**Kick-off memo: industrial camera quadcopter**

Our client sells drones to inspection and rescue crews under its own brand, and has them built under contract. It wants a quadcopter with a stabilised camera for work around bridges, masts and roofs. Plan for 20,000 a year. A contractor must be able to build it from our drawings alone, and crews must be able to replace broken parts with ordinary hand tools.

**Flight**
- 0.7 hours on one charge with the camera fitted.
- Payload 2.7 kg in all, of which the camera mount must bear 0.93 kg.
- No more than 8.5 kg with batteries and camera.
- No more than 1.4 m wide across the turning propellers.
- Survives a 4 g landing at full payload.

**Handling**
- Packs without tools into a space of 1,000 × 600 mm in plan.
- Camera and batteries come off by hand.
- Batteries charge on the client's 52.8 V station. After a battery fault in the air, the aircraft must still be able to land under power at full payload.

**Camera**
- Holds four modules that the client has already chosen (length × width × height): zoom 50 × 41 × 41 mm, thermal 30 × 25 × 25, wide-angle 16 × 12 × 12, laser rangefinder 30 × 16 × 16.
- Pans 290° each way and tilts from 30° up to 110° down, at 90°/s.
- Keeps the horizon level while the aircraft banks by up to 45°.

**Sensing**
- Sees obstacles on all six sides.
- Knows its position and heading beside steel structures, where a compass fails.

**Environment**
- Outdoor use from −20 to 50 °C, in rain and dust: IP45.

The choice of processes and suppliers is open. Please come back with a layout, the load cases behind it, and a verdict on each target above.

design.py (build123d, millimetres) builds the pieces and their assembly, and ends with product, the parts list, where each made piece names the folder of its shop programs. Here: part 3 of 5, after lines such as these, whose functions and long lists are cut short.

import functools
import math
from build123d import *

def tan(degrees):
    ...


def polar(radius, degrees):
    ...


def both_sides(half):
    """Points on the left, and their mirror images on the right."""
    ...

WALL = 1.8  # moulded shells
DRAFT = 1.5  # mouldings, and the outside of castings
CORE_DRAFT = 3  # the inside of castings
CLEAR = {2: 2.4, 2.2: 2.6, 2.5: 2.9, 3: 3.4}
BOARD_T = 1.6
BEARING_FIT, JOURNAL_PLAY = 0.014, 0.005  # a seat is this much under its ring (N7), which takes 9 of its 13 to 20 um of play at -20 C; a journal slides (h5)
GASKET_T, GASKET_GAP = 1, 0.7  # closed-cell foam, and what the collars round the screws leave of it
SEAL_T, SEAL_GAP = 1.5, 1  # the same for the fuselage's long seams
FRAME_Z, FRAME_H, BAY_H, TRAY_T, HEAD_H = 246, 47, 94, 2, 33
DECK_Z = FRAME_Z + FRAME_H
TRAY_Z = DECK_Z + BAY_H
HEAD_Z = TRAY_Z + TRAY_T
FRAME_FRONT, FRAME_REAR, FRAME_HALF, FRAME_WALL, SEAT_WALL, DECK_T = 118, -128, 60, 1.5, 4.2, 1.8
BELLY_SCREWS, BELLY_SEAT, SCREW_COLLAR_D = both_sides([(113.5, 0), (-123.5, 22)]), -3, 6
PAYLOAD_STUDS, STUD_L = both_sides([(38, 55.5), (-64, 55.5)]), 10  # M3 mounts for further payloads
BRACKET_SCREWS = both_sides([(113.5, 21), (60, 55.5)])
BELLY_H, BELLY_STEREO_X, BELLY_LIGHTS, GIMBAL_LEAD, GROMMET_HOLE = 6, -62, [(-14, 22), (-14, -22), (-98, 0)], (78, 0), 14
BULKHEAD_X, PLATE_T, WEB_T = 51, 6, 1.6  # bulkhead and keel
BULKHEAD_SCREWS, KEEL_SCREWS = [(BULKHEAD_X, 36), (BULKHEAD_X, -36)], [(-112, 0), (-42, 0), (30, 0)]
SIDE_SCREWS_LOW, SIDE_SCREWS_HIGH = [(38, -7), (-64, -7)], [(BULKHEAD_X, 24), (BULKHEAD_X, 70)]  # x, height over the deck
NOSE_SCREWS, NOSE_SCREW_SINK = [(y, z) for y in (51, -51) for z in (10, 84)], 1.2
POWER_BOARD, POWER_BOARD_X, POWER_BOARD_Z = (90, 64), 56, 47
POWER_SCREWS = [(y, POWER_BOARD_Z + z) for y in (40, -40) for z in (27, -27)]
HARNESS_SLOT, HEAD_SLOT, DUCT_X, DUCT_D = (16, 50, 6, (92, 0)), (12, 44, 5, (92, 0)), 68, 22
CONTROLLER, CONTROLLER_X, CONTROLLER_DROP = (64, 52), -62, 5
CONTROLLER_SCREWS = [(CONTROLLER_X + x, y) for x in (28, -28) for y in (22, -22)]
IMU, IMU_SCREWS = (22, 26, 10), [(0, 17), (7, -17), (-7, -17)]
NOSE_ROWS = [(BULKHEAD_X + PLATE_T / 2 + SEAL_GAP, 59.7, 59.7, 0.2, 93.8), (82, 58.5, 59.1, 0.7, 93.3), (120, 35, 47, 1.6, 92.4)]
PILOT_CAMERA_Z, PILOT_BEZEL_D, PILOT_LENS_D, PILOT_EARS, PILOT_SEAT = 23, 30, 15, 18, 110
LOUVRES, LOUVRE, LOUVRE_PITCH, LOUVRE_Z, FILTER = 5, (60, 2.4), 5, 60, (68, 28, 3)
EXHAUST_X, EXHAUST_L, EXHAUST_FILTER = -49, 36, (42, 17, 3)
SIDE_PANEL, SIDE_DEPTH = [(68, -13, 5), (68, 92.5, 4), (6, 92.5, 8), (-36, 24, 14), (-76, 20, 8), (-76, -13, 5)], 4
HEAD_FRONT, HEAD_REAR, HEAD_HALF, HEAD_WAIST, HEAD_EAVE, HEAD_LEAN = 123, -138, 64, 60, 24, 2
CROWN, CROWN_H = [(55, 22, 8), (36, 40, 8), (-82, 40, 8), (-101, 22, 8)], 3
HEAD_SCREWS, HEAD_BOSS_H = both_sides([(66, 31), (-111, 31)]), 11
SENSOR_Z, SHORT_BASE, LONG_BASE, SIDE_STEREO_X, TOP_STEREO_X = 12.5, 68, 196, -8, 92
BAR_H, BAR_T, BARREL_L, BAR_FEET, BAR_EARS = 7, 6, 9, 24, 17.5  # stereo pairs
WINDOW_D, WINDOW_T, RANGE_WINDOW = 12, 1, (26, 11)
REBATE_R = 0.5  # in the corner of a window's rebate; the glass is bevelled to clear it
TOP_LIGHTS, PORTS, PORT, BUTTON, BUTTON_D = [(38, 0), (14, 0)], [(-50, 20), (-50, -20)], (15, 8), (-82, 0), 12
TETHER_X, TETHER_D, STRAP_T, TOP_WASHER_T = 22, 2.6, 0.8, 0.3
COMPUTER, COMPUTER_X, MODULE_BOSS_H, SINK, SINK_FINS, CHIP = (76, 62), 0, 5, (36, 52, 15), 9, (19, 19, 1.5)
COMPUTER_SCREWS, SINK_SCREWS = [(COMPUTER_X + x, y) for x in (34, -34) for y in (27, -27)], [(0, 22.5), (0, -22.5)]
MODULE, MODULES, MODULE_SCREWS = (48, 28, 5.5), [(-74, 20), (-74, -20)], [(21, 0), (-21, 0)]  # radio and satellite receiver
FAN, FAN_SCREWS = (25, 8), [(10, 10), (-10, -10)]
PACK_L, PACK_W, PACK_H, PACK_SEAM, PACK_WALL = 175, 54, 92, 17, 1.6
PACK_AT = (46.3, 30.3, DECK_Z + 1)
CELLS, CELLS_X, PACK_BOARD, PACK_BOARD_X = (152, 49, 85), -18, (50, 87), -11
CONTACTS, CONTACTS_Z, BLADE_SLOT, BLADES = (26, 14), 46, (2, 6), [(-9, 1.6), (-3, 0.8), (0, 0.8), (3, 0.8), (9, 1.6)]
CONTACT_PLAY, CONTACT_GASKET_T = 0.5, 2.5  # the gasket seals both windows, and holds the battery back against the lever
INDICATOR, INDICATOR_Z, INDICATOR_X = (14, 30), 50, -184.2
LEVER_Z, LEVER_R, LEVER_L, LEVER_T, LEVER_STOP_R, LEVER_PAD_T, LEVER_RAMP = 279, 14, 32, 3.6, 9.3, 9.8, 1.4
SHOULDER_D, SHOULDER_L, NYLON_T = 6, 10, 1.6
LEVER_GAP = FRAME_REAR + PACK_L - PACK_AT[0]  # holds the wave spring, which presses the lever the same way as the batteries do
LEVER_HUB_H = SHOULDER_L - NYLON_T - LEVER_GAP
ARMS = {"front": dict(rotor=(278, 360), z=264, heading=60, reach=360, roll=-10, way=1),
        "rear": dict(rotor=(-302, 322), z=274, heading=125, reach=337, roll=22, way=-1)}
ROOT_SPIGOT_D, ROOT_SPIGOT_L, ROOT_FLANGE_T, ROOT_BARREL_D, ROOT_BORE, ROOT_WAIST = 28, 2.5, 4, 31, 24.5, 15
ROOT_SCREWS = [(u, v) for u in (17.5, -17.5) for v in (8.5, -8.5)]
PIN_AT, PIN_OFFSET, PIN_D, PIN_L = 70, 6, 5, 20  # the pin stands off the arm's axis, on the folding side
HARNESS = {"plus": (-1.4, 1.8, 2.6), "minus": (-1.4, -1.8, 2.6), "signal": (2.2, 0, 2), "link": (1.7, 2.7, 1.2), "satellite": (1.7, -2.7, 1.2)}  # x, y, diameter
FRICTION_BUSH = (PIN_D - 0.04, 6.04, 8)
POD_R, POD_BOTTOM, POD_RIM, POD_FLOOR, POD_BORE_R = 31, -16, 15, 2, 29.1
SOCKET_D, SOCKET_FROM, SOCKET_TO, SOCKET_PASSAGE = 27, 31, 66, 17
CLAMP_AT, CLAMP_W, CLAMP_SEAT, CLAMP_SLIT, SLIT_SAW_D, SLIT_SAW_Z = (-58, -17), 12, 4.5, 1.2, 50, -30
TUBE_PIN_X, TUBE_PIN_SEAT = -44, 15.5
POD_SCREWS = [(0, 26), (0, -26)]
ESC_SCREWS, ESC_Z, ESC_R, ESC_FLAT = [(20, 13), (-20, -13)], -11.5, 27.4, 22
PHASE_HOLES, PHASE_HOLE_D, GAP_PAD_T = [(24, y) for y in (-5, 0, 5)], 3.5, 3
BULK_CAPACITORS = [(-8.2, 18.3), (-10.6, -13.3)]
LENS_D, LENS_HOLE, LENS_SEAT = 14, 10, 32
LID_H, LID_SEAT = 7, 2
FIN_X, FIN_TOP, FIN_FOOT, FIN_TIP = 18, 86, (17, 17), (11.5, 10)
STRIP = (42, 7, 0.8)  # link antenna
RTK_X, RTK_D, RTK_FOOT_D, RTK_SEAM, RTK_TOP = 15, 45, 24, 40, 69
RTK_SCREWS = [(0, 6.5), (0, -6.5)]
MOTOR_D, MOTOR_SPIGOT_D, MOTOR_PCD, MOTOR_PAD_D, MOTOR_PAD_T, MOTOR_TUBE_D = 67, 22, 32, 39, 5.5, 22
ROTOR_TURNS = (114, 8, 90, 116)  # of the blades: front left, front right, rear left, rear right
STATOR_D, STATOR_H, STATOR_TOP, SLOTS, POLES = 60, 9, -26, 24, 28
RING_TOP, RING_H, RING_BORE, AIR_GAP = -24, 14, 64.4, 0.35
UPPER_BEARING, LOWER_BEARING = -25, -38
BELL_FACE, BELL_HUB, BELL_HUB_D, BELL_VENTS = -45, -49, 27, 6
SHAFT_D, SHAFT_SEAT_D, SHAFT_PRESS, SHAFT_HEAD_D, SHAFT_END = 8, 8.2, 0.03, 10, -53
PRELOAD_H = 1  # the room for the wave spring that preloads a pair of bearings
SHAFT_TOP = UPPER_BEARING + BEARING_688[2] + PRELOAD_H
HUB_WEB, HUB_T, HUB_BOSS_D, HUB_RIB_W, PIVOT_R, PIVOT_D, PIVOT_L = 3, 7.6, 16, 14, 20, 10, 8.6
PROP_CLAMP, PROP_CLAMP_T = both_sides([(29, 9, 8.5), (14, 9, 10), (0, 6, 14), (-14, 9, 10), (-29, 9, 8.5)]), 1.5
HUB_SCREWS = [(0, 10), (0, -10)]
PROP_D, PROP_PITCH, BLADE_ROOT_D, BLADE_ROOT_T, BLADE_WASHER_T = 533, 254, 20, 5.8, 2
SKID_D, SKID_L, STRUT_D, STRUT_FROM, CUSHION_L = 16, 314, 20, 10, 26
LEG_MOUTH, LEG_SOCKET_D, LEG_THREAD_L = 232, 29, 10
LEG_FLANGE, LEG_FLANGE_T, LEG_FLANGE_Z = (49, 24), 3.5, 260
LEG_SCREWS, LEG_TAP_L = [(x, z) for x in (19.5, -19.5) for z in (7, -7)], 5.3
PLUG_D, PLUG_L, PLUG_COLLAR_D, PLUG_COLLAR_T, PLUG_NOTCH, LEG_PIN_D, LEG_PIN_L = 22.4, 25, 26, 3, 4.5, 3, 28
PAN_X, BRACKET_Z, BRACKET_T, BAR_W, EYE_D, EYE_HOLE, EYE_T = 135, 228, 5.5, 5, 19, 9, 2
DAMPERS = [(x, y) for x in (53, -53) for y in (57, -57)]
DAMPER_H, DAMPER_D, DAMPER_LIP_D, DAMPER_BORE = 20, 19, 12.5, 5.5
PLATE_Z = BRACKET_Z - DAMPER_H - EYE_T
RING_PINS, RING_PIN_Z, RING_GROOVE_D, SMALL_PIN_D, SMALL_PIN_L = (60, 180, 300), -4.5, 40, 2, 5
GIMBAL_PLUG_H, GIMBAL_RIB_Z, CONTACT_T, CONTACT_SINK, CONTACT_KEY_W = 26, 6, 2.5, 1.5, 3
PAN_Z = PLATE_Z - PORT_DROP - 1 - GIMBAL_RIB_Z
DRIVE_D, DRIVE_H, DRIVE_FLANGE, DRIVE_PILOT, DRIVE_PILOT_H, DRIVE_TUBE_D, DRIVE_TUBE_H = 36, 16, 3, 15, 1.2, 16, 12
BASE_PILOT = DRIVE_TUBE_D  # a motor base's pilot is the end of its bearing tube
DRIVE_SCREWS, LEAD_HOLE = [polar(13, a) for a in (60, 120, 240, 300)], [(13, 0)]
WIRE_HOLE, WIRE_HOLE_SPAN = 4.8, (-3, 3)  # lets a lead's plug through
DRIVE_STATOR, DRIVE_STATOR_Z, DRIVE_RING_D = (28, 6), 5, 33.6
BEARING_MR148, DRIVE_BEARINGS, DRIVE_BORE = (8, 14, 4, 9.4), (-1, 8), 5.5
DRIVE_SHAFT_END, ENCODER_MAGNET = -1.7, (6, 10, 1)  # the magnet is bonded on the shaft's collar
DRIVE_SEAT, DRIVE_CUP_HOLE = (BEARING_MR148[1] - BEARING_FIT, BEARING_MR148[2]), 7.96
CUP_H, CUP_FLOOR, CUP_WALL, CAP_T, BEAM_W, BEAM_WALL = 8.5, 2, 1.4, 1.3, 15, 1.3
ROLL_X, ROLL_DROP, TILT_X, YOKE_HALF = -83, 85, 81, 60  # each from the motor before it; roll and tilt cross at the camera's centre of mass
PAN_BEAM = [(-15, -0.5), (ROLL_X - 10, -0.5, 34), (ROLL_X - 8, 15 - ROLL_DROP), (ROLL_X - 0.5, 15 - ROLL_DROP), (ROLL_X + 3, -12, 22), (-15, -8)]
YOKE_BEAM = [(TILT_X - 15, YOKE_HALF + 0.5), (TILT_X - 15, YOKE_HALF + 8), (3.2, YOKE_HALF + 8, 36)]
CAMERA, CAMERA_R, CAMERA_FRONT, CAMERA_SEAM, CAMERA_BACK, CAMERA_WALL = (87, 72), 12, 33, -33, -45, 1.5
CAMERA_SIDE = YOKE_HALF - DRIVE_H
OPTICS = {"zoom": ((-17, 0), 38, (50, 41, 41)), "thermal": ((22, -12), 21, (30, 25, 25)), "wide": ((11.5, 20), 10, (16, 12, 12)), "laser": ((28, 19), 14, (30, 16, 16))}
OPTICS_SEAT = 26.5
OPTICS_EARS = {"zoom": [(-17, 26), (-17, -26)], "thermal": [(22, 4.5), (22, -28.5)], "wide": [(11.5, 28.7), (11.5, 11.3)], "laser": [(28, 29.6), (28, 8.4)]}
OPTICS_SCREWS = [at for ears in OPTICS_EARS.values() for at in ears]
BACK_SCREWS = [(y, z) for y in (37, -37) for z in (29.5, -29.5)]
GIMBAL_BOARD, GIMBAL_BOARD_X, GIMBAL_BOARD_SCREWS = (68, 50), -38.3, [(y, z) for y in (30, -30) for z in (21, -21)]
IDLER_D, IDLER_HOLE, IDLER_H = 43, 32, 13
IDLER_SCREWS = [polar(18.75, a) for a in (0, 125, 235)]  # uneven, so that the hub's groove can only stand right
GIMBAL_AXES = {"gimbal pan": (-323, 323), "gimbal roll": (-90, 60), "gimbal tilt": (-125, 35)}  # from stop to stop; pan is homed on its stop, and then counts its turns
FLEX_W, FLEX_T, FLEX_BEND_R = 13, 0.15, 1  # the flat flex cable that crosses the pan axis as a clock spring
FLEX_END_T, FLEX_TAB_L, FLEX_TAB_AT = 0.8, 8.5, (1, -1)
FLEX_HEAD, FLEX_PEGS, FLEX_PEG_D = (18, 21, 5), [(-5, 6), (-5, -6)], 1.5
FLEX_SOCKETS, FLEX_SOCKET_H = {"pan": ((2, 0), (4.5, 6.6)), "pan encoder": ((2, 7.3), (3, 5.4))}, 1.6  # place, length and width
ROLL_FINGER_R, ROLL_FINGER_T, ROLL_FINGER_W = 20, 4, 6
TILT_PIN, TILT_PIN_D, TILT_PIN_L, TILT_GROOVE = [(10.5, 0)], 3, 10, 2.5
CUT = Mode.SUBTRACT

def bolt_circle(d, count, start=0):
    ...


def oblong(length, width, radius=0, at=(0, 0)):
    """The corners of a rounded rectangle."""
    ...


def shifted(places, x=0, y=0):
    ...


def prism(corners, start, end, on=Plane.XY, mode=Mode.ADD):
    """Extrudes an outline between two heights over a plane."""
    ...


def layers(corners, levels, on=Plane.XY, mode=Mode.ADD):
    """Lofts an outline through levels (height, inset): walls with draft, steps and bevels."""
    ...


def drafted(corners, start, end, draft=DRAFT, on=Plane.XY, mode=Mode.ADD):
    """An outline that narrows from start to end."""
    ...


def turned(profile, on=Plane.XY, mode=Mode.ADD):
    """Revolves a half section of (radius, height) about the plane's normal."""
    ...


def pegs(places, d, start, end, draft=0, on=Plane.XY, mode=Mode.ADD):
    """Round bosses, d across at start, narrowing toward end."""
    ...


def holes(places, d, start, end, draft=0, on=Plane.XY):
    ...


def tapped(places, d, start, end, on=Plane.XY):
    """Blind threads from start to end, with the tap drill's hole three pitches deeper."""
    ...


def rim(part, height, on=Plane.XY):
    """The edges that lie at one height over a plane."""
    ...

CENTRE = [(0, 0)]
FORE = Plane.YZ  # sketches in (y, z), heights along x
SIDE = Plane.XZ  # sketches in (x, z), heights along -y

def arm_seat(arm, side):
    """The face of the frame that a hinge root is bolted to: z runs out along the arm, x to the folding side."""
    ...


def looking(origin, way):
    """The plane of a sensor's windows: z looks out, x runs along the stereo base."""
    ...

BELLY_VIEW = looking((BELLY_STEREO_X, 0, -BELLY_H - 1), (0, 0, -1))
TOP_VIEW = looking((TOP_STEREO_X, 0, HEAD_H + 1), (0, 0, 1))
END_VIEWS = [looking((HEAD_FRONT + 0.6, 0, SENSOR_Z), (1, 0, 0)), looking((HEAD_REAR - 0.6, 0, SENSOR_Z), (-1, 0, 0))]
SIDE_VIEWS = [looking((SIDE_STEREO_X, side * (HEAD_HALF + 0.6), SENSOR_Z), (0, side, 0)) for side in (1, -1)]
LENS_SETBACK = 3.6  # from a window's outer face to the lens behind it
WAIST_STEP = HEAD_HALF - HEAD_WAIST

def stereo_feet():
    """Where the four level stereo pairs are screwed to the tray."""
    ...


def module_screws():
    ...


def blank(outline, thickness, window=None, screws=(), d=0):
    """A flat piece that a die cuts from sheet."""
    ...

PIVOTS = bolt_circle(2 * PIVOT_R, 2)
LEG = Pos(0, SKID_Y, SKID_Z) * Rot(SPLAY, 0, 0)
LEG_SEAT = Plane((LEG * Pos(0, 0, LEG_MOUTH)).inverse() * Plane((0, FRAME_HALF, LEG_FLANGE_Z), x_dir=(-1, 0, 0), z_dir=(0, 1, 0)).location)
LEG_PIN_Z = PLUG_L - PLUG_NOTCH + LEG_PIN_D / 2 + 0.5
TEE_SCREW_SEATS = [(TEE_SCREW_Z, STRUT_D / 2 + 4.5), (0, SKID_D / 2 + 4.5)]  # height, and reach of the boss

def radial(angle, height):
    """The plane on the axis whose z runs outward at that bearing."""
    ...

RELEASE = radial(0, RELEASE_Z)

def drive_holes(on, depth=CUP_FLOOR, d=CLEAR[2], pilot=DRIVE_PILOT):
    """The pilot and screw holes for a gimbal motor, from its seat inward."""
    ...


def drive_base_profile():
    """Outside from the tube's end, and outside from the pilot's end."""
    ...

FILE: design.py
def make_gimbal_motor_base():
    """One size of motor drives pan, roll and tilt. z = 0 on the link that carries it."""
    (front, back), (d, width), (first, second) = drive_base_profile(), DRIVE_SEAT, DRIVE_BEARINGS
    with BuildPart() as base:
        turned([*front, *back[::-1], (d / 2 + 0.3, -DRIVE_PILOT_H), (d / 2, 0.3 - DRIVE_PILOT_H), (d / 2, first + width), (d / 2 - 0.5, first + width),
                (d / 2 - 0.5, second), (d / 2, second), (d / 2, DRIVE_TUBE_H - 0.3), (d / 2 + 0.3, DRIVE_TUBE_H)])
        holes(DRIVE_SCREWS, 2, 0, DRIVE_FLANGE)
        holes(LEAD_HOLE, WIRE_HOLE, 0, DRIVE_FLANGE)
    return base.part


def drive_cup_profile():
    """Outside from the pilot's end, and inside from the skirt's hem."""
    r, pilot, top, bore = DRIVE_D / 2, DRIVE_PILOT / 2 - 0.02, DRIVE_H + DRIVE_PILOT_H, DRIVE_RING_D / 2 + 0.02
    return ([(pilot - 0.3, top), (pilot, top - 0.3), (pilot, DRIVE_H), (r - 0.5, DRIVE_H), (r, DRIVE_H - 0.5), (r, 2.2)],
            [(bore + 0.3, 2.2), (bore, 2.5), (bore, DRIVE_H - DRIVE_FLANGE), (SHAFT_D / 2 + 0.3, DRIVE_H - DRIVE_FLANGE)])


def make_gimbal_motor_cup():
    (outside, inside), hole = drive_cup_profile(), DRIVE_CUP_HOLE / 2
    with BuildPart() as cup:
        turned([*outside, *inside, (hole, DRIVE_H - DRIVE_FLANGE + 0.3), (hole, DRIVE_H + DRIVE_PILOT_H)])
        holes(DRIVE_SCREWS, 2, DRIVE_H, DRIVE_H - DRIVE_FLANGE)
    return cup.part


def drive_shaft_profile():
    r, top, collar = (SHAFT_D - JOURNAL_PLAY) / 2, DRIVE_H + DRIVE_PILOT_H, BEARING_MR148[3] / 2
    return [(r - 0.3, top), (r, top - 0.3), (r, DRIVE_BEARINGS[0]), (collar, DRIVE_BEARINGS[0]), (collar, DRIVE_SHAFT_END)]


def make_gimbal_motor_shaft():
    outside = drive_shaft_profile()
    with BuildPart() as shaft:
        turned([*outside, (DRIVE_BORE / 2, outside[-1][1]), (DRIVE_BORE / 2, outside[0][1])])
    return shaft.part


def link_cup(on, across, stock):
    """The round end of a link; z runs from the motor's seat into it. The stock on the seat slopes both ways along the die's pull."""
    pegs(CENTRE, DRIVE_D, -3 * stock, CUP_H, on=on)
    if stock:
        r = DRIVE_D / 2 + 1
        prism([(0, -2.2 * stock), (r, -0.6 * stock), (r, -5), (-r, -5), (-r, -0.6 * stock)], -r, r, Plane(on.origin, x_dir=across, z_dir=Vector(across).cross(on.z_dir)), CUT)


def link_cup_room(on):
    r = DRIVE_D / 2 - CUP_WALL
    turned([(0, CUP_FLOOR), (r - 0.4, CUP_FLOOR, 0.6), (r, CUP_H), (0, CUP_H)], on, CUT)


def beam(outline, on):
    """The outside of a link's beam, with draft both ways from its middle."""
    layers(outline, [(-BEAM_W / 2, 1), (0.8 - BEAM_W / 2, 0.2), (0, 0), (BEAM_W / 2, 0.22)], on)


def shortened(outline, cups, by):
    """A beam's outline with its ends drawn back from the cups."""
    def moved(corner):
        near = [Vector(*corner[:2]) - Vector(*at) for at in cups if (Vector(*corner[:2]) - Vector(*at)).length < DRIVE_D / 2 + 2]
        if not near:
            return corner
        return (corner[0] + math.copysign(by, near[0].X), corner[1]) if abs(near[0].X) > abs(near[0].Y) else (corner[0], corner[1] + math.copysign(by, near[0].Y))
    return [moved(corner) for corner in outline]


PAN_CUPS = [Plane((0, 0, 0), x_dir=(1, 0, 0), z_dir=(0, 0, -1)), Plane((ROLL_X, 0, -ROLL_DROP), x_dir=(0, 1, 0), z_dir=(-1, 0, 0))]
PAN_PILOTS = (DRIVE_PILOT, BASE_PILOT)  # for the pan motor's cup and the roll motor's base
PAN_CHANNEL = shortened(PAN_BEAM, [(0, 0), (ROLL_X, -ROLL_DROP)], 3.2)
YOKE_OUTLINE = [(14, YOKE_HALF - 1, 24), *both_sides(YOKE_BEAM), (14, 1 - YOKE_HALF, 24)]
YOKE_CUPS = [Plane((TILT_X, side * YOKE_HALF, 0), x_dir=(1, 0, 0), z_dir=(0, side, 0)) for side in (1, -1)]
YOKE_CHANNEL = shortened(YOKE_OUTLINE, [(TILT_X, side * YOKE_HALF) for side in (1, -1)], 3.2)


@functools.cache
def pan_arm_casting(stock=0):
    """The origin lies on the pan motor's face."""
    with BuildPart() as arm:
        beam(PAN_BEAM, SIDE)
        finger = oblong(DRIVE_H + 4.8, ROLL_FINGER_T, 0.5, (ROLL_X + DRIVE_H / 2 + 0.4, ROLL_FINGER_R + ROLL_FINGER_T / 2 - ROLL_DROP))
        drafted(finger, 0, -ROLL_FINGER_W, on=SIDE)  # reaches over the roll motor to the yoke's stops
        for cup in PAN_CUPS:
            link_cup(cup, (0, 1, 0), stock)
            link_cup_room(cup)
        layers(PAN_CHANNEL, [(BEAM_W / 2, BEAM_WALL + 0.2), (1.5 - BEAM_W / 2, BEAM_WALL + 0.7)], SIDE, CUT)
    return arm.part


def wire_way(cup, toward):
    """The plane from which a hole is drilled aslant, over a cup's far rim, into the beam's channel."""
    level, fall = polar(1, 12)
    return Plane(cup.origin + Vector(toward) * (DRIVE_D / 2) + cup.z_dir * 4.65, z_dir=Vector(toward) * level - cup.z_dir * fall)


PAN_WIRE_WAYS = [wire_way(PAN_CUPS[0], (-1, 0, 0)), wire_way(PAN_CUPS[1], (0, 0, 1))]
YOKE_WIRE_WAY = wire_way(YOKE_CUPS[0], (-1, 0, 0))


def make_pan_arm():
    with BuildPart() as arm:
        add(pan_arm_casting())
        for cup, pilot, way in zip(PAN_CUPS, PAN_PILOTS, PAN_WIRE_WAYS):
            drive_holes(cup, pilot=pilot)
            holes(CENTRE, WIRE_HOLE, *WIRE_HOLE_SPAN, on=way)
        holes(LEAD_HOLE, WIRE_HOLE, 0, CUP_FLOOR, on=PAN_CUPS[1])
    return arm.part


@functools.cache
def roll_yoke_casting(stock=0):
    """The origin lies on the roll motor's face."""
    r = DRIVE_D / 2
    with BuildPart() as yoke:
        pegs(CENTRE, DRIVE_D, -3 * stock, 5, on=FORE)
        prism([(-2.2 * stock, 0), (-0.6 * stock, r + 1), (2.2, r + 1), (2.9, 0), (2.2, -r - 1), (-0.6 * stock, -r - 1)][not stock:], -r - 1, r + 1, SIDE, Mode.INTERSECT)
        prism(oblong(DRIVE_D - 6, BEAM_W - 2, 6), 2, 4, FORE)
        beam(YOKE_OUTLINE, Plane.XY)
        rise, fall = polar(1, GIMBAL_AXES["gimbal roll"][1])
        for side, height in ((1, (ROLL_FINGER_R + ROLL_FINGER_W * tan(DRAFT)) * rise - ROLL_FINGER_W * fall), (-1, -4)):  # the roll stops
            drafted(oblong(3.6, 8, 0.5, (2.2, side * (ROLL_FINGER_R + 0.5))), 0, height)
        for cup in YOKE_CUPS:
            link_cup(cup, (0, 0, 1), stock)
            link_cup_room(cup)
        layers(YOKE_CHANNEL, [(BEAM_W / 2, BEAM_WALL + 0.2), (1.5 - BEAM_W / 2, BEAM_WALL + 0.7)], mode=CUT)
    return yoke.part


def make_roll_yoke():
    with BuildPart() as yoke:
        add(roll_yoke_casting())
        holes(CENTRE, DRIVE_PILOT, 0, DRIVE_PILOT_H + 0.2, on=FORE)
        holes(CENTRE, 6, 0, 6, on=FORE)
        holes(DRIVE_SCREWS, CLEAR[2], 0, 4, on=FORE)
        for side in (1, -1):  # seats for the screw heads
            prism(oblong(4, 2 * DRIVE_D, 0, (CUP_FLOOR + 2, 0)), side * (BEAM_W / 2 + 0.2), side * DRIVE_D, mode=CUT)
        drive_holes(YOKE_CUPS[0], pilot=BASE_PILOT)
        holes(LEAD_HOLE, WIRE_HOLE, 0, CUP_FLOOR, on=YOKE_CUPS[0])
        drive_holes(YOKE_CUPS[1], d=2)
        holes(TILT_PIN, TILT_PIN_D - 0.02, 0, CUP_FLOOR, on=YOKE_CUPS[1])
        holes(CENTRE, WIRE_HOLE, *WIRE_HOLE_SPAN, on=YOKE_WIRE_WAY)
    return yoke.part


def channel_cover(outline):
    with BuildPart() as cover:
        layers(outline, [(0, 0.25), (0.6, 0.28), (CAP_T, 1)])
        layers(outline, [(0, BEAM_WALL + 0.3), (-0.5, BEAM_WALL + 0.4)])
    return cover.part


def make_pan_arm_cover():
    return channel_cover(PAN_CHANNEL)


def make_yoke_cover():
    return channel_cover(YOKE_CHANNEL)


def make_motor_cap():
    r, lip = DRIVE_D / 2, DRIVE_D / 2 - CUP_WALL - 0.12
    with BuildPart() as cap:
        turned([(0, CAP_T + 0.6), (r - 3, CAP_T + 0.6), (r - 0.05, 0.8), (r, 0), (lip, 0), (lip - 0.1, -1), (lip - 1.1, -1), (lip - 1.2, 0.6), (0, 0.6)])
    return cap.part


# ---------------------------------------------------------------- camera: the origin lies where the roll and tilt axes cross
CAMERA_SEATS = [Plane((0, side * CAMERA_SIDE, 0), x_dir=(1, 0, 0), z_dir=(0, -side, 0)) for side in (1, -1)]
CAMERA_LEAN = 0.8


@functools.cache
def camera_case_casting():
    section, inner = oblong(*CAMERA, CAMERA_R), CAMERA_FRONT - CAMERA_WALL
    lean = (CAMERA_FRONT - CAMERA_SEAM) * tan(CAMERA_LEAN)
    with BuildPart() as room:
        layers(section, [(CAMERA_SEAM, CAMERA_WALL), (inner - 0.8, lean + CAMERA_WALL), (inner, lean + CAMERA_WALL + 0.8)], FORE)
        for y, z in BACK_SCREWS:
            drafted(oblong(10.4, 10.4, 2.2, (y + math.copysign(3, y), z + math.copysign(3, z))), CAMERA_SEAM, inner, -0.6, FORE, CUT)
    with BuildPart() as case:
        layers(section, [(CAMERA_SEAM, 0), (CAMERA_FRONT, lean)], FORE)
        fillet(rim(case, CAMERA_FRONT, FORE), 2.5)
        for seat, d in zip(CAMERA_SEATS, (DRIVE_D + 1, IDLER_D + 1)):
            pegs(CENTRE, d, 0, 1.6, -20, seat)
        for at, d, _ in OPTICS.values():
            pegs([at], d + 4.4, CAMERA_FRONT, CAMERA_FRONT + d / 12, 12, FORE)
        add(room.part, mode=CUT)
        pegs(OPTICS_SCREWS, 4.8, OPTICS_SEAT, inner + 0.1, -CORE_DRAFT, FORE)
        for at, d, _ in OPTICS.values():
            holes([at], d + 0.15, inner, CAMERA_FRONT + d / 12, -CORE_DRAFT, FORE)
    return case.part


def make_camera_case():
    with BuildPart() as case:
        add(camera_case_casting())
        drive_holes(CAMERA_SEATS[0], 3.5)
        holes(CENTRE, IDLER_HOLE, 0, 3.5, on=CAMERA_SEATS[1])
        holes(IDLER_SCREWS, 2, 0, 3.5, on=CAMERA_SEATS[1])
        tapped(BACK_SCREWS, 2, CAMERA_SEAM, CAMERA_SEAM + 4, FORE)
        tapped(OPTICS_SCREWS, 2, OPTICS_SEAT, OPTICS_SEAT + 3.7, FORE)
    return case.part


@functools.cache
def camera_back_casting():
    section = oblong(*CAMERA, CAMERA_R)
    with BuildPart() as room:
        layers(section, [(CAMERA_SEAM, CAMERA_WALL), (CAMERA_SEAM - 5.5, CAMERA_WALL + 0.3), (CAMERA_BACK + CAMERA_WALL, 5.8)], FORE)
        holes(BACK_SCREWS, 7.2, CAMERA_SEAM, CAMERA_BACK, -CORE_DRAFT, FORE)
    with BuildPart() as back:
        layers(section, [(CAMERA_SEAM - GASKET_GAP, 0), (CAMERA_SEAM - 6, 0.25), (CAMERA_BACK, 5)], FORE)
        add(room.part, mode=CUT)
        pegs(BACK_SCREWS, 4.4, CAMERA_SEAM - GASKET_GAP, CAMERA_SEAM, 5, FORE)
        for k in range(-5, 6):  # cooling fins
            drafted(oblong(1.8, 46, 0.8, (5.5 * k, 0)), CAMERA_BACK, CAMERA_BACK - 2.5, 5, FORE)
        holes(BACK_SCREWS, 4.6, CAMERA_SEAM - 2, CAMERA_BACK - 1, -CORE_DRAFT, FORE)
        pegs(GIMBAL_BOARD_SCREWS, 4.8, GIMBAL_BOARD_X, CAMERA_BACK + 1, -CORE_DRAFT, FORE)
    return back.part


def make_camera_back():
    with BuildPart() as back:
        add(camera_back_casting())
        holes(BACK_SCREWS, CLEAR[2], CAMERA_SEAM, CAMERA_SEAM - 2, on=FORE)
        tapped(GIMBAL_BOARD_SCREWS, 2, GIMBAL_BOARD_X, GIMBAL_BOARD_X - 4, FORE)
    return back.part


CAMERA_GASKET = (oblong(*CAMERA, CAMERA_R), GASKET_T, both_sides([(41, 19.5, 3), (27, 33.5, 3), (-27, 33.5, 3), (-41, 19.5, 3)]), BACK_SCREWS, 4.6)


def make_camera_gasket():
    return blank(*CAMERA_GASKET)


def idler_hub_profile(stock=0):
    """z = 0 on the camera's flank."""
    r, spigot, seat, foot = IDLER_D / 2, IDLER_HOLE / 2 - 0.03, BEARING_MR148[1] / 2, IDLER_H - BEARING_MR148[2] - 1.5
    return [(spigot - 1.7, -1.5), (spigot + stock, -1.5), (spigot + 1.2 * stock, -stock), (r, -stock), (r - 0.1, 2), (spigot - 0.2, 2), (spigot - 1.4, IDLER_H, 2), (seat - 0.5 - stock, IDLER_H),
            (seat - 0.5 - 2 * stock, foot), (seat + 1.8, foot), (seat + 1.9, IDLER_H - TILT_GROOVE - 1.4), (spigot - 2.6, IDLER_H - TILT_GROOVE - 1.4, 0.8)]


def idler_hub_casting(stock=0):
    down, up = GIMBAL_AXES["gimbal tilt"]
    with BuildPart() as hub:
        turned(idler_hub_profile(stock))
        with BuildSketch(Plane.XY.offset(IDLER_H)):  # the yoke's pin runs in this groove, whose ends stop the tilt
            SlotArc(Edge.make_circle(TILT_PIN[0][0], start_angle=0.9 - up, end_angle=-0.9 - down), TILT_PIN_D + 0.5)
        extrude(amount=-TILT_GROOVE, taper=2, mode=CUT)
    return hub.part


def make_idler_hub():
    d, width = DRIVE_SEAT
    with BuildPart() as hub:
        add(idler_hub_casting())
        turned([(0, IDLER_H), (d / 2 + 0.3, IDLER_H), (d / 2, IDLER_H - 0.3), (d / 2, IDLER_H - width), (0, IDLER_H - width)], mode=CUT)
        holes(IDLER_SCREWS, CLEAR[2], 0, 2)
    return hub.part


def idler_pin_profile():
    """z runs outward from the inner face of the yoke."""
    r, pilot, tip = (SHAFT_D - JOURNAL_PLAY) / 2, DRIVE_PILOT / 2 - 0.02, IDLER_H - DRIVE_H - BEARING_MR148[2] - 0.5
    return [(r - 0.4, tip), (r, tip + 0.4), (r, -2.4), (pilot - 0.3, -2.4), (pilot, -2.1), (pilot, CUP_FLOOR), (15.5, CUP_FLOOR), (15.5, CUP_FLOOR + 2)]


def make_idler_pin():
    outside = idler_pin_profile()
    with BuildPart() as pin:
        turned([*outside, (0, outside[-1][1]), (0, outside[0][1])])
        holes(DRIVE_SCREWS, CLEAR[2], CUP_FLOOR, CUP_FLOOR + 2)
        holes(TILT_PIN, TILT_PIN_D + 0.1, CUP_FLOOR, CUP_FLOOR + 2)
    return pin.part


# ---------------------------------------------------------------- bare circuit boards
def bare_board(outline, screws, d, thickness=BOARD_T, wires=(), blades=()):
    with BuildPart() as board:
        prism(outline, 0, thickness)
        if screws:
            holes(screws, d, 0, thickness)
        if wires:
            holes(wires, 2.15, 0, thickness)
        for at in [(middle + x, 0) for middle in blades for x, thick in BLADES if thick > 1]:
            prism(oblong(*BLADE_SLOT, BLADE_SLOT[0] / 2, at), 0, thickness, mode=CUT)
    return board.part


# outline, screw holes and their diameter
BOARDS = {"speed controller": (both_sides([(ESC_R - 0.6, 7), (ESC_R - 4.2, 15.2), (16.5, ESC_FLAT), (-16.5, ESC_FLAT), (4.2 - ESC_R, 15.2), (0.6 - ESC_R, 7)]), ESC_SCREWS, 2.2),
          "power": (oblong(*POWER_BOARD, 3), shifted(POWER_SCREWS, y=-POWER_BOARD_Z), 2.2),
          "flight controller": (oblong(*CONTROLLER, 3), shifted(CONTROLLER_SCREWS, -CONTROLLER_X), 2.2),
          "vision": (oblong(*COMPUTER, 3), shifted(COMPUTER_SCREWS, -COMPUTER_X) + SINK_SCREWS, 2.4),
          "battery": (oblong(*PACK_BOARD, 3), [], 0),
          "gimbal": (oblong(*GIMBAL_BOARD, 4), GIMBAL_BOARD_SCREWS, 2.2),
          "antenna": (oblong(*STRIP[:2], 1), [], 0)}
# where the leads are plugged or soldered on
SOCKETS = {"speed controller": {"plus": (-23.5, 2.5), "minus": (-23.5, -2.5), "signal": (-19.5, 9)},
           "power": {"front left": (27, -19), "rear left": (9, -19), "rear right": (-9, -19), "front right": (-27, -19), "flight controller": (-6.5, 1), "gimbal": (8, 1), "vision": (0, 25)},
           "flight controller": {"front left": (16, -21), "front right": (16, 21), "rear left": (-16, -21), "rear right": (-16, 21), "supply": (27, -9), "IMU": (27, 7),
                                 "light 1": (0, -21), "light 2": (0, 21), "light 3": (-27, 0)},
           "vision": {**{name: (32.5, 18 - 6 * k) for k, name in enumerate(("left", "front", "top", "pilot", "belly", "gimbal", "right"))}, "supply": (22.6, 21), "light 1": (24, -27), "light 2": (24, -21),
                      **{name: (-32.5, 18 - 6 * k) for k, name in enumerate(("radio", "USB 1", "rear", "button", "fan", "USB 2", "satellite"))}},
           "battery": {"cell taps": (0, -29.5), "indicator": (19, -24)},
           "gimbal": {"supply 1": (-2, 21), "supply 2": (5.5, 21), "link": (-9, 14), "pan": (30, 13), "roll": (30, 0), "tilt": (30, -13),
                      **{f"{name} encoder": (7 + 7.5 * k, -21.5) for k, name in enumerate(("pan", "roll", "tilt"))},
                      "zoom": (-28.5, 4), "thermal": (-28.5, -12), "wide": (-28.5, -4), "laser": (-28.5, 12)}}
CELL_TABS = [(16, PACK_H - 14), (-16, PACK_H - 14)]


def make_speed_controller():
    return bare_board(*BOARDS["speed controller"], wires=PHASE_HOLES + [SOCKETS["speed controller"][pole] for pole in ("plus", "minus")])


def make_power_board():
    return bare_board(*BOARDS["power"], blades=(PACK_AT[1], -PACK_AT[1]))


def make_flight_controller():
    return bare_board(*BOARDS["flight controller"])


def make_vision_board():
    return bare_board(*BOARDS["vision"])


def make_battery_board():
    return bare_board(*BOARDS["battery"], blades=(0,))


def make_gimbal_board():
    return bare_board(*BOARDS["gimbal"])


def make_link_antenna():
    return bare_board(*BOARDS["antenna"], STRIP[2])


# ---------------------------------------------------------------- standard parts
def screw(head, d, length, key, point=0.12):
    """head: its half section from the bearing face up. key: the hexagon socket across flats."""
    top = head[-1][1]
    with BuildPart() as part:
        turned([(0, -length), (d / 2 - point * d, -length), (d / 2, point * d * (1 + (point > 0.2)) - length), (d / 2, 0), *head, (0, top)])
        prism(bolt_circle(key / math.cos(math.pi / 6), 6), top, 0.45 * top, mode=CUT)
    return part.part


@functools.cache
def cap_screw(d, length):  # ISO 4762
    r = {2: 1.9, 3: 2.75}[d]
    return screw([(r, 0), (r, 0.9 * d), (r - 0.08 * d, d)], d, length, d - 0.5)


@functools.cache
def button_screw(d, length):  # ISO 7380
    r, high, key = {2.5: (2.35, 1.4, 1.5), 3: (2.85, 1.65, 2), 4: (3.8, 2.2, 2.5)}[d]
    return screw([(r, 0), (r, 0.5 * high, 0.5 * high), (0.52 * r, high)], d, length, key)


@functools.cache
def tapping_screw(length):
    return screw([(2.1, 0), (2.1, 1.8, 0.8)], 2.2, length, 1.5, 0.4)


def make_shoulder_screw():  # ISO 7379, 6 x 10 with M5
    r = SHOULDER_D / 2 - 0.02
    with BuildPart() as part:
        add(screw([(5, 0), (5, 4.1), (4.6, 4.5)], 5, SHOULDER_L + 9.5, 3))
        pegs(CENTRE, 2 * r, 0, -SHOULDER_L)
    return part.part


def make_payload_stud():  # hexagon spacer M3, 5 across flats, male and female
    with BuildPart() as stud:
        prism(bolt_circle(5 / math.cos(math.pi / 6), 6), 0, STUD_L)
        pegs(CENTRE, 3, 0, -8)
        tapped(CENTRE, 3, STUD_L, STUD_L - 6)
    return stud.part


def ring(bore, d, height):
    with BuildPart() as part:
        turned([(bore / 2, 0), (d / 2, 0), (d / 2, height), (bore / 2, height)])
    return part.part


def coil_spring(wire, outer, fitted_length, **_):
    return ring(outer - 2 * wire, outer, fitted_length)


def dowel(d, length):  # ISO 2338
    with BuildPart() as part:
        pegs(CENTRE, d, 0, length)
        chamfer(part.edges().filter_by(GeomType.CIRCLE), d / 10)
    return part.part


def ball_track(size, play=0, mode=Mode.ADD):
    """The row of balls, as one ring."""
    with Locations((0, 0, size[2] / 2)):
        Torus(size[3] / 2 + 0.1, 0.6 + play, mode=mode)


def inner_ring(size):
    with BuildPart() as part:
        add(ring(size[0], size[3], size[2]))
        ball_track(size)
    return part.part


def outer_ring(size):
    with BuildPart() as part:
        add(ring(size[3] + 0.4, size[1], size[2]))
        ball_track(size, 0.02, CUT)
    return part.part


def slab(length, width, height, radius=1):
    with BuildPart() as part:
        prism(oblong(length, width, radius), 0, height)
    return part.part


def bevelled(glass):
    with BuildPart() as window:
        add(glass)
        chamfer(rim(window, 0), REBATE_R - 0.1)
    return window.part


# ---------------------------------------------------------------- bought units
def stereo_pair(base, step, feet):
    """Two cameras on a stiff bar, in the plane of their windows."""
    front, eyes = -LENS_SETBACK - BARREL_L - step, [(base / 2, 0), (-base / 2, 0)]
    with BuildPart() as pair:
        prism(oblong(base, BAR_H), front - BAR_T, front)
        for at in eyes:
            prism(oblong(11, 11, 1.5, at), front - BAR_T, -LENS_SETBACK - 5)
        pegs(eyes, 8.6, front, -LENS_SETBACK)
        holes(eyes, 7, -LENS_SETBACK, -LENS_SETBACK - 1, 55)
        holes([(feet, front - BAR_T / 2), (-feet, front - BAR_T / 2)], CLEAR[2.2], -BAR_H, BAR_H, on=SIDE)
        holes([(BAR_EARS, 0), (0, 0), (-BAR_EARS, 0)], CLEAR[2.2], front - BAR_T, front)
    return pair.part


def make_infrared_sensor():
    back, eyes = -LENS_SETBACK - BARREL_L, [(6, 0), (-6, 0)]
    with BuildPart() as sensor:
        prism(oblong(24, 10, 2), back, -LENS_SETBACK - 2)
        pegs(eyes, 8, back, -LENS_SETBACK)
        holes(eyes, 6.4, -LENS_SETBACK, -LENS_SETBACK - 0.8)
        holes(CENTRE, 2, back, back + 5.5)
    return sensor.part


def camera_module(lens, body, front, ears=(), ear_hole=CLEAR[2]):
    """A sensor behind its lens barrel. z = 0 on its seat; the barrel reaches to front."""
    (long, wide, high), r = body, lens / 2
    with BuildPart() as module:
        prism(oblong(wide, high, wide / 6), -long, 0)
        turned([(0, 0), (r, 0), (r, front), (0.86 * r, front), (0.7 * r, front - 0.16 * r), (0.36 * r, front - 0.06 * r, 2 * r), (0, front - 0.06 * r)])
        for x, y in ears:
            prism(oblong(abs(x) + 5, abs(y) + 5, 2.4, (x / 2, y / 2)), -2, 0)
        if ears:
            holes(ears, ear_hole, -2, 0)
    return module.part


def payload_sensor(name):
    (y, z), lens, body = OPTICS[name]
    return camera_module(lens, body, CAMERA_FRONT + lens / 12 - 0.5 - OPTICS_SEAT, shifted(OPTICS_EARS[name], -y, -z))


def shielded_module():
    length, width, height = MODULE
    with BuildPart() as module:
        prism(oblong(length, width, 2), 0, BOARD_T)
        prism(oblong(length - 13, width - 3, 1), BOARD_T, height)
        holes(MODULE_SCREWS, CLEAR[2.2], 0, BOARD_T)
    return module.part


def make_imu():
    """Its sensors ride on dampers of their own inside the case."""
    length, width, height = IMU
    with BuildPart() as block:
        prism(oblong(length, width + 14, 3), 0, BOARD_T)
        prism(oblong(length, width, 2), BOARD_T, height)
        holes(IMU_SCREWS, 2.2, 0, BOARD_T)
    return block.part


def make_fan():
    size, height = FAN
    with BuildPart() as fan:
        prism(oblong(size, size, 2.5), 0, height)
        holes(CENTRE, size - 2, 0, height)
        holes(FAN_SCREWS, CLEAR[2.2], 0, height)
        pegs(CENTRE, 11, 0, height - 1)
        with Locations((0, 0, height / 2)), PolarLocations(8.4, 7):
            Box(6.8, 6.5, 0.7, rotation=(50, 0, 0))
    return fan.part


def make_power_button():
    r = BUTTON_D / 2
    with BuildPart() as button:
        turned([(0, -11), (r, -11), (r, 0), (r + 2, 0), (r + 1.4, 1.2), (r - 0.6, 1.2), (r - 0.6, 0.6), (r - 1, 0.6), (r - 1, 1.8, 0.5), (0, 1.8)])
    return button.part


def make_button_nut():
    return blank(bolt_circle(14 / math.cos(math.pi / 6), 6), 2, None, CENTRE, BUTTON_D)


def make_usb_socket():
    with BuildPart() as socket:
        prism(oblong(PORT[0] + 5, PORT[1] + 5, 3), 0, -9)
        prism(oblong(8.34, 2.56, 1.2), 0, -6.2, mode=CUT)  # USB Type-C receptacle
        prism(oblong(6.69, 0.7), -1.5, -6.2)
    return socket.part


def make_cell_pack():
    """Twelve pouch cells in series, in the battery's coordinates."""
    length, width, height = CELLS
    wall = PACK_W / 2 - PACK_WALL
    with BuildPart() as pack:
        prism(oblong(length - 3, height - 3, 2, (CELLS_X - length / 2, PACK_H / 2)), -wall, width - wall, SIDE)
        with Locations((CELLS_X - length / 2, wall - width / 2 + 0.2, PACK_H / 2)), GridLocations(0, width / 12, 1, 12):
            Box(length, width / 12 - 0.4, height)
        for at in CELL_TABS:
            prism(oblong(10, 1, 0, at), CELLS_X - 3, PACK_BOARD_X, FORE)
    return pack.part


PLUG_FACE = -2.4  # behind the battery's front


def make_battery_plug():
    depth = PLUG_FACE - PACK_BOARD_X - BOARD_T
    with BuildPart() as plug:
        prism(oblong(*CONTACTS, 2), 0, depth)
        for x, thick in BLADES:
            prism(oblong(thick + 0.08, 8.4, 0, (x, 0)), 1, depth, mode=CUT)
    return plug.part


def make_battery_socket():
    depth = POWER_BOARD_X - PACK_AT[0] - PLUG_FACE - CONTACT_PLAY
    with BuildPart() as socket:
        layers(oblong(*CONTACTS, 2), [(0, 0), (depth - 1, 0), (depth, 0.8)])
        for x, thick in BLADES:
            prism(oblong(thick, 8, 0, (x, 0)), depth, depth + 6)
    return socket.part


def make_charge_indicator():
    with BuildPart() as panel:
        prism(oblong(*INDICATOR, 3), 0, 0.7)
        pegs([(0, -8)], 8, 0.7, 1.3, 30)
        pegs([(0, 3.5 * k) for k in range(4)], 2, 0.7, 1)
    return panel.part


def make_plunger_body():
    with BuildPart() as body:
        turned([(0, -9), (2, -9), (2, -0.3), (1.7, 0), (1.28, 0), (1.28, -2.5), (0, -2.5)])
    return body.part


def make_plunger_ball():
    with BuildPart() as ball:
        Sphere(1.25)
    return ball.part


def make_gap_pad():
    with BuildPart() as pad:
        add(ring(MOTOR_SPIGOT_D + 0.5, 41, GAP_PAD_T))
        holes(bolt_circle(MOTOR_PCD, 4), 6.2, 0, GAP_PAD_T)
        holes(BULK_CAPACITORS + shifted(BULK_CAPACITORS, y=-5), 2.6, 0, GAP_PAD_T)  # room for their leads
    return pad.part


def make_satellite_antenna():
    with BuildPart() as antenna:
        turned([(0, 0), (18, 0), (18, 1.6), (14, 1.6), (14, 24, 2), (0, 24)])
    return antenna.part


def make_plug_contacts():
    r = DRIVE_D / 2 - 0.4
    with BuildPart() as contacts:
        turned([(0, -CONTACT_SINK), (r - 1.4, -CONTACT_SINK), (r - 1.4, 0), (r, 0), (r, CONTACT_T), (0, CONTACT_T)])
        prism(oblong(3, CONTACT_KEY_W, 0, (r - 1.7, 0)), 0, 0.2 - CONTACT_SINK)
    return contacts.part


def make_flex_tab():
    """The flex's stiffened inner end. The five leads into the pan arm are threaded up the spool's stem, bare ends first, and soldered to its pads before it is bonded in the hub."""
    return slab(FLEX_TAB_L, FLEX_END_T, FLEX_W, 0)


def make_flex_head():
    """The flex's stiffened outer end, with keyed side-entry sockets for the pan motor and its encoder."""
    with BuildPart() as head:
        prism(oblong(*FLEX_HEAD), 0, FLEX_END_T)
        holes(FLEX_PEGS, FLEX_PEG_D + 0.3, 0, FLEX_END_T)
        for at, size in FLEX_SOCKETS.values():
            prism(oblong(*size, 0, at), FLEX_END_T, FLEX_END_T + FLEX_SOCKET_H)
    return head.part


def make_encoder():
    with BuildPart() as encoder:
        turned([(8.5, 0), (10.5, 0), (10.5, 2.1), (DRIVE_BORE / 2 + 0.8, 2.1), (DRIVE_BORE / 2 + 0.8, 1.3), (8.5, 1.3)])
    return encoder.part


# ---------------------------------------------------------------- where the copies stand
def seats(places, height, on=Plane.XY, way=1):
    """A place at each point, at a height over a plane; way = -1 turns them over."""
    return [Plane(on.from_local_coords((x, y, height)), x_dir=on.x_dir, z_dir=on.z_dir * way).location for x, y in places]


def level(height, way=1):
    return seats(CENTRE, height, way=way)


def each(parents, places):
    return [parent * at for parent in parents for at in places]


def flanks(places, half):
    return seats(places, half, SIDE) + seats(places, -half, SIDE, -1)


CORNERS = [(arm, side) for arm in ARMS for side in (1, -1)]
FRAME, DECK, HEAD = level(FRAME_Z), level(DECK_Z), level(HEAD_Z)
CROWN_TOP = level(HEAD_Z + HEAD_H + CROWN_H)
SHORT_VIEWS = each(HEAD, [view.location for view in (*END_VIEWS, TOP_VIEW)]) + each(FRAME, [BELLY_VIEW.location])
LONG_VIEWS = each(HEAD, [view.location for view in SIDE_VIEWS])
RANGE_VIEWS = SHORT_VIEWS + each(LONG_VIEWS, level(-WAIST_STEP))
BAR_BACK = -LENS_SETBACK - BARREL_L - BAR_T
LIGHTS = each(CROWN_TOP, seats(TOP_LIGHTS, 0)) + each(FRAME, seats(BELLY_LIGHTS, -BELLY_H, way=-1))
PACKS = [Pos(PACK_AT[0], side * PACK_AT[1], PACK_AT[2]) for side in (1, -1)]
LEVER = [Plane((FRAME_REAR - LEVER_GAP, 0, LEVER_Z), x_dir=(0, -1, 0), z_dir=(-1, 0, 0)).location]
VISION = each(HEAD, [Pos(COMPUTER_X, 0, MODULE_BOSS_H)])
ROOTS = [arm_seat(arm, side).location for arm, side in CORNERS]
KNUCKLES = each(ROOTS, level(PIN_AT))
AXES = [Pos(ARMS[arm]["rotor"][0], side * ARMS[arm]["rotor"][1], ARMS[arm]["z"]) for arm, side in CORNERS]
PODS = [at * Rot(0, 0, side * ARMS[arm]["heading"]) for at, (arm, side) in zip(AXES, CORNERS)]

ROTORS = [at * Rot(0, 0, turn) for at, turn in zip(AXES, ROTOR_TURNS)]
TUBE_ENDS = each(PODS, [Plane((-SOCKET_FROM, 0, 0), x_dir=(0, 0, 1), z_dir=(-1, 0, 0)).location])
MASTS = each(PODS[2:], [Pos(RTK_X, 0, 0)])
BLADE_Z = BELL_HUB - HUB_T - BLADE_WASHER_T - BLADE_ROOT_T / 2
BLADE_ROOTS = each(ROTORS, [Rot(0, 0, turn) * Pos(PIVOT_R, 0, BLADE_Z) for turn in (0, 180)])
PROP_CLAMPS = each(ROTORS, level(BELL_HUB - HUB_T - PIVOT_L, -1))
FIN_LEAN = math.degrees(math.atan((FIN_FOOT[1] - FIN_TIP[1]) / 2 / (FIN_TOP - POD_RIM - LID_H)))
FIN_WALL = Pos(FIN_X, FIN_FOOT[1] / 2 - 1.4, POD_RIM + LID_H) * Rot(FIN_LEAN, 0, 0) * Plane((0, 0, 10), x_dir=(0, 0, 1), z_dir=(0, -1, 0)).location
LEGS = [LEG, Rot(0, 0, 180) * LEG]
MOUTHS = each(LEGS, level(LEG_MOUTH))
MOUNT, PLATE, PLUG = ([Pos(PAN_X, 0, z)] for z in (BRACKET_Z, PLATE_Z, PAN_Z))
PAN_ARM = each(PLUG, level(-DRIVE_H))
YOKE = each(PAN_ARM, [Pos(ROLL_X + DRIVE_H, 0, -ROLL_DROP)])
PAYLOAD = each(YOKE, [Pos(TILT_X, 0, 0)])
CUPS = each(PAN_ARM, [cup.location for cup in PAN_CUPS]) + each(YOKE, [cup.location for cup in YOKE_CUPS])
DRIVES = each([*PLUG, *CUPS[1:3]], level(0, -1))
IDLER = each(PAYLOAD, seats(CENTRE, 0, CAMERA_SEATS[1], -1))
CAMERA_SEAT_T = CAMERA_SIDE - CAMERA[0] / 2 + CAMERA_WALL
BACK_BOARD = each(PAYLOAD, seats(CENTRE, GIMBAL_BOARD_X, FORE))

PLACES = {
    "Core frame": FRAME, "Belly cover": FRAME, "Keel": DECK, "Nose shell": DECK, "Head tray": HEAD, "Top shell": HEAD,
    "Bulkhead": each(DECK, [Pos(BULKHEAD_X, 0, 0)]),
    "Left side shell": each(DECK, [Pos(0, FRAME_HALF, 0)]),
    "Right side shell": each(DECK, [Pos(0, -FRAME_HALF, 0)]),
    "Deck screw": each(DECK, seats(BULKHEAD_SCREWS + KEEL_SCREWS, -DECK_T, way=-1)),
    "Tray screw": each(HEAD, seats(BULKHEAD_SCREWS + KEEL_SCREWS, 0)),
    "Belly screw": each(FRAME, seats(BELLY_SCREWS, BELLY_SEAT, way=-1)),
    "Payload stud": each(FRAME, seats(PAYLOAD_STUDS, BELLY_SEAT, way=-1)),
    "Belly gasket": each(FRAME, level(-SEAL_GAP)),
    "Nose gasket": each(DECK, seats([(0, BAY_H / 2)], BULKHEAD_X + PLATE_T / 2, FORE)),
    "Nose seal": DECK + level(TRAY_Z, -1),
    "Top seal": HEAD,
    "Slot flap": each(HEAD, seats(HEAD_SLOT[3:], 0)),
    "Side screw": each(DECK, flanks(SIDE_SCREWS_LOW + SIDE_SCREWS_HIGH, FRAME_HALF + SIDE_DEPTH)),
    "Nose screw": each(DECK, seats(NOSE_SCREWS, BULKHEAD_X - PLATE_T / 2 + NOSE_SCREW_SINK, FORE, -1)),
    "Top washer": each(HEAD, seats(HEAD_SCREWS, HEAD_BOSS_H + WALL)),
    "Top screw": each(HEAD, seats(HEAD_SCREWS, HEAD_BOSS_H + WALL + TOP_WASHER_T)),
    "Power board": each(DECK, seats([(0, POWER_BOARD_Z)], POWER_BOARD_X, FORE)),
    "Power board screw": each(DECK, seats(POWER_SCREWS, POWER_BOARD_X + BOARD_T, FORE)),
    "Battery socket": each(DECK, seats([(side * PACK_AT[1], CONTACTS_Z + 1) for side in (1, -1)], POWER_BOARD_X, FORE, -1)),
    "Flight controller": each(DECK, seats([(CONTROLLER_X, 0)], -DECK_T - CONTROLLER_DROP, way=-1)),
    "Flight controller screw": each(DECK, seats(CONTROLLER_SCREWS, -DECK_T - CONTROLLER_DROP - BOARD_T, way=-1)),
    "IMU": each(DECK, [Pos(0, 0, -DECK_T - CONTROLLER_DROP) * Rot(0, 180, 0)]),
    "IMU screw": each(DECK, seats(IMU_SCREWS, -DECK_T - CONTROLLER_DROP - BOARD_T, way=-1)),
    "Pilot camera": each(DECK, seats([(0, PILOT_CAMERA_Z)], PILOT_SEAT, FORE)),
    "Pilot camera screw": each(DECK, seats([(side * PILOT_EARS, PILOT_CAMERA_Z) for side in (1, -1)], PILOT_SEAT - 2, FORE, -1)),
    "Air filter": each(DECK, seats([(0, LOUVRE_Z)], NOSE_ROWS[-1][0] - WALL, FORE, -1)),
    "Exhaust filter": each(HEAD, [Plane((EXHAUST_X, side * (HEAD_WAIST - WALL - SENSOR_Z * tan(HEAD_LEAN)), SENSOR_Z), x_dir=(1, 0, 0), z_dir=(0, -side, -tan(HEAD_LEAN))).location for side in (1, -1)]),
    "Vision board": VISION,
    "Vision processor": each(VISION, level(BOARD_T)),
    "Processor pad": each(VISION, level(BOARD_T + CHIP[2])),
    "Heat sink": each(VISION, level(BOARD_T)),
    "Heat sink screw": each(VISION, seats(SINK_SCREWS, 0, way=-1)),
    "Radio module": each(HEAD, seats(MODULES[:1], MODULE_BOSS_H)),
    "Satellite receiver": each(HEAD, seats(MODULES[1:], MODULE_BOSS_H)),
    "Module screw": each(HEAD, seats(COMPUTER_SCREWS + module_screws(), MODULE_BOSS_H + BOARD_T)),
    "Fan": each(HEAD, seats([(DUCT_X, 0)], MODULE_BOSS_H)),
    "Fan screw": each(HEAD, seats(shifted(FAN_SCREWS, DUCT_X), MODULE_BOSS_H + FAN[1])),
    "Stereo pair": SHORT_VIEWS, "Side stereo pair": LONG_VIEWS, "Infrared sensor": RANGE_VIEWS,
    "Stereo screw": each(HEAD, seats(stereo_feet(), SENSOR_Z + BAR_H / 2)) + each(SHORT_VIEWS[2:], seats([(BAR_EARS, 0), (-BAR_EARS, 0)], BAR_BACK, way=-1)),
    "Infrared screw": each(RANGE_VIEWS, level(BAR_BACK, -1)),
    "Camera window": [at for views, base in ((LONG_VIEWS, LONG_BASE), (SHORT_VIEWS, SHORT_BASE)) for at in each(views, seats([(base / 2, 0), (-base / 2, 0)], -WINDOW_T))],
    "Infrared window": each(RANGE_VIEWS, level(-WINDOW_T)),
    "Light lens": each(PODS, seats(CENTRE, LENS_SEAT, FORE)) + LIGHTS,
    "Beacon LED": each(LIGHTS, level(-WALL, -1)),
    "Power button": each(CROWN_TOP, seats([BUTTON], 0)),
    "Button nut": each(CROWN_TOP, seats([BUTTON], -WALL, way=-1)),
    "Port cover": each(CROWN_TOP, seats(PORTS, 0)),
    "USB socket": each(CROWN_TOP, seats(PORTS, -WALL)),

    "Battery case": PACKS, "Battery lid": PACKS, "Cell pack": PACKS,
    "Battery board": each(PACKS, seats([(0, PACK_H / 2)], PACK_BOARD_X, FORE)),
    "Battery plug": each(PACKS, seats([(0, CONTACTS_Z)], PACK_BOARD_X + BOARD_T, FORE)),
    "Charge indicator": each(PACKS, [looking((INDICATOR_X, 0, INDICATOR_Z), (-1, 0, 0)).location]),
    "Connector gasket": each(DECK, seats([(side * PACK_AT[1], CONTACTS_Z + 1) for side in (1, -1)], BULKHEAD_X - PLATE_T / 2, FORE, -1)),
    "Battery lever": LEVER,
    "Nylon washer": each(LEVER, level(LEVER_HUB_H)),
    "Wave washer": each(LEVER, level(-LEVER_GAP)),
    "Shoulder screw": each(LEVER, level(SHOULDER_L - LEVER_GAP)),
    "Lever stop pin": each(LEVER, seats([(0, -LEVER_STOP_R)], LEVER_T - 0.4, way=-1)),
    "Plunger body": each(LEVER, seats([(0, LEVER_STOP_R - 1)], -0.25)),
    "Plunger ball": each(LEVER, seats([(0, LEVER_STOP_R - 1)], -0.67)),

    "Hinge root": ROOTS, "Harness grommet": ROOTS, "Arm fitting": KNUCKLES, "Lock sleeve": KNUCKLES, "Motor mount": PODS, "Motor base": PODS,
    "Root screw": each(ROOTS, seats(ROOT_SCREWS, ROOT_FLANGE_T)),
    "Hinge pin": each(KNUCKLES, seats([(PIN_OFFSET, 0)], -PIN_L / 2, SIDE)),
    "Friction bush": each(KNUCKLES, seats([(PIN_OFFSET, 0)], -FRICTION_BUSH[2] / 2, SIDE)),
    "Front arm tube": TUBE_ENDS[:2], "Rear arm tube": TUBE_ENDS[2:], "Tube grommet": TUBE_ENDS,
    "Blanking pin": each(ROOTS[:2] + TUBE_ENDS[:2], seats([HARNESS["satellite"][:2]], -2)),
    "Clamp screw": each(PODS, seats([CLAMP_AT], CLAMP_SEAT, SIDE)),
    "Tube pin screw": each(PODS, seats([(TUBE_PIN_X, 0)], TUBE_PIN_SEAT)),
    "Motor screw, thread lock": each(PODS, seats(bolt_circle(MOTOR_PCD, 4), POD_BOTTOM + POD_FLOOR)),
    "Thermal pad": each(PODS, level(POD_BOTTOM + POD_FLOOR)),
    "Phase grommet": each(PODS, level(POD_BOTTOM + POD_FLOOR)),
    "Pod gasket": each(PODS, level(POD_RIM)),
    "Speed controller": each(PODS, level(ESC_Z)),
    "Speed controller screw": each(PODS, seats(ESC_SCREWS, ESC_Z + BOARD_T)),
    "Front pod cover": each(PODS[:2], level(POD_RIM)),
    "Rear pod cover": each(PODS[2:], level(POD_RIM)),
    "Pod screw": each(PODS, seats(POD_SCREWS, POD_RIM + LID_SEAT)),
    "Link antenna": each(PODS[:2], [FIN_WALL]) + each(PODS[2:], [Plane((-11, 0, POD_RIM + LID_H - WALL), x_dir=(0, 1, 0), z_dir=(0, 0, -1)).location]),
    "Antenna cup": each(MASTS, level(POD_RIM + LID_H)),
    "Antenna screw": each(MASTS, seats(RTK_SCREWS, POD_RIM + LID_H - WALL, way=-1)),
    "Satellite antenna": each(MASTS, level(RTK_SEAM)),
    "Antenna cap": each(MASTS, level(RTK_SEAM)),
    "Motor stator": each(PODS, level(STATOR_TOP - STATOR_H)),
    "Motor bearing outer ring": each(PODS, level(UPPER_BEARING) + level(LOWER_BEARING)),
    "Motor bearing inner ring": each(ROTORS, level(UPPER_BEARING) + level(LOWER_BEARING)),
    "Motor bell": ROTORS, "Motor shaft": ROTORS,
    "Motor magnet ring": each(ROTORS, level(RING_TOP - RING_H)),
    "Shaft washer": each(ROTORS, level(SHAFT_TOP)),
    "Motor wave spring": each(ROTORS, level(SHAFT_TOP - PRELOAD_H)),
    "Shaft screw, thread lock": each(ROTORS, level(SHAFT_TOP + 0.8)),
    "Propeller hub": each(ROTORS, level(BELL_HUB)),
    "Hub screw, thread lock": each(ROTORS, seats(HUB_SCREWS, BELL_HUB - HUB_WEB, way=-1)),
    "CW blade": BLADE_ROOTS[:2] + BLADE_ROOTS[6:], "CCW blade": BLADE_ROOTS[2:6],
    "Blade washer": each(BLADE_ROOTS, level(BLADE_ROOT_T / 2)),
    "Blade wave washer": each(PROP_CLAMPS, seats(PIVOTS, 0, way=-1)),
    "Propeller clamp": PROP_CLAMPS,
    "Pivot screw, thread lock": each(PROP_CLAMPS, seats(PIVOTS, PROP_CLAMP_T)),

    "Leg socket": MOUTHS, "Leg plug": MOUTHS, "Leg collar": MOUTHS, "Leg strut": LEGS, "Leg tee": LEGS, "Skid tube": LEGS,
    "Leg screw": each(MOUTHS, seats(LEG_SCREWS, LEG_FLANGE_T, LEG_SEAT)),
    "Leg pin": each(MOUTHS, seats([(0, LEG_PIN_Z)], -LEG_PIN_L / 2, FORE)),
    "Tee screw": each(LEGS, [seats([(0, z)], reach, SIDE)[0] for z, reach in TEE_SCREW_SEATS]),
    "Skid cushion": each(LEGS, seats(CENTRE, SKID_L / 2, FORE) + seats(CENTRE, -SKID_L / 2, FORE, -1)),

    "Gimbal bracket": MOUNT, "Damping plate": PLATE, "Gimbal lock ring": PLATE, "Gimbal plug": PLUG,
    "Bracket screw": each(FRAME, seats(BRACKET_SCREWS, BELLY_SEAT, way=-1)),
    "Damper": each(MOUNT, seats(DAMPERS, -DAMPER_H / 2)),
    "Ring pin": each(PLATE, [radial(angle, RING_PIN_Z).offset(RING_GROOVE_D / 2 + 0.2).location for angle in RING_PINS]),
    "Release button": each(PLATE, [RELEASE.location]),
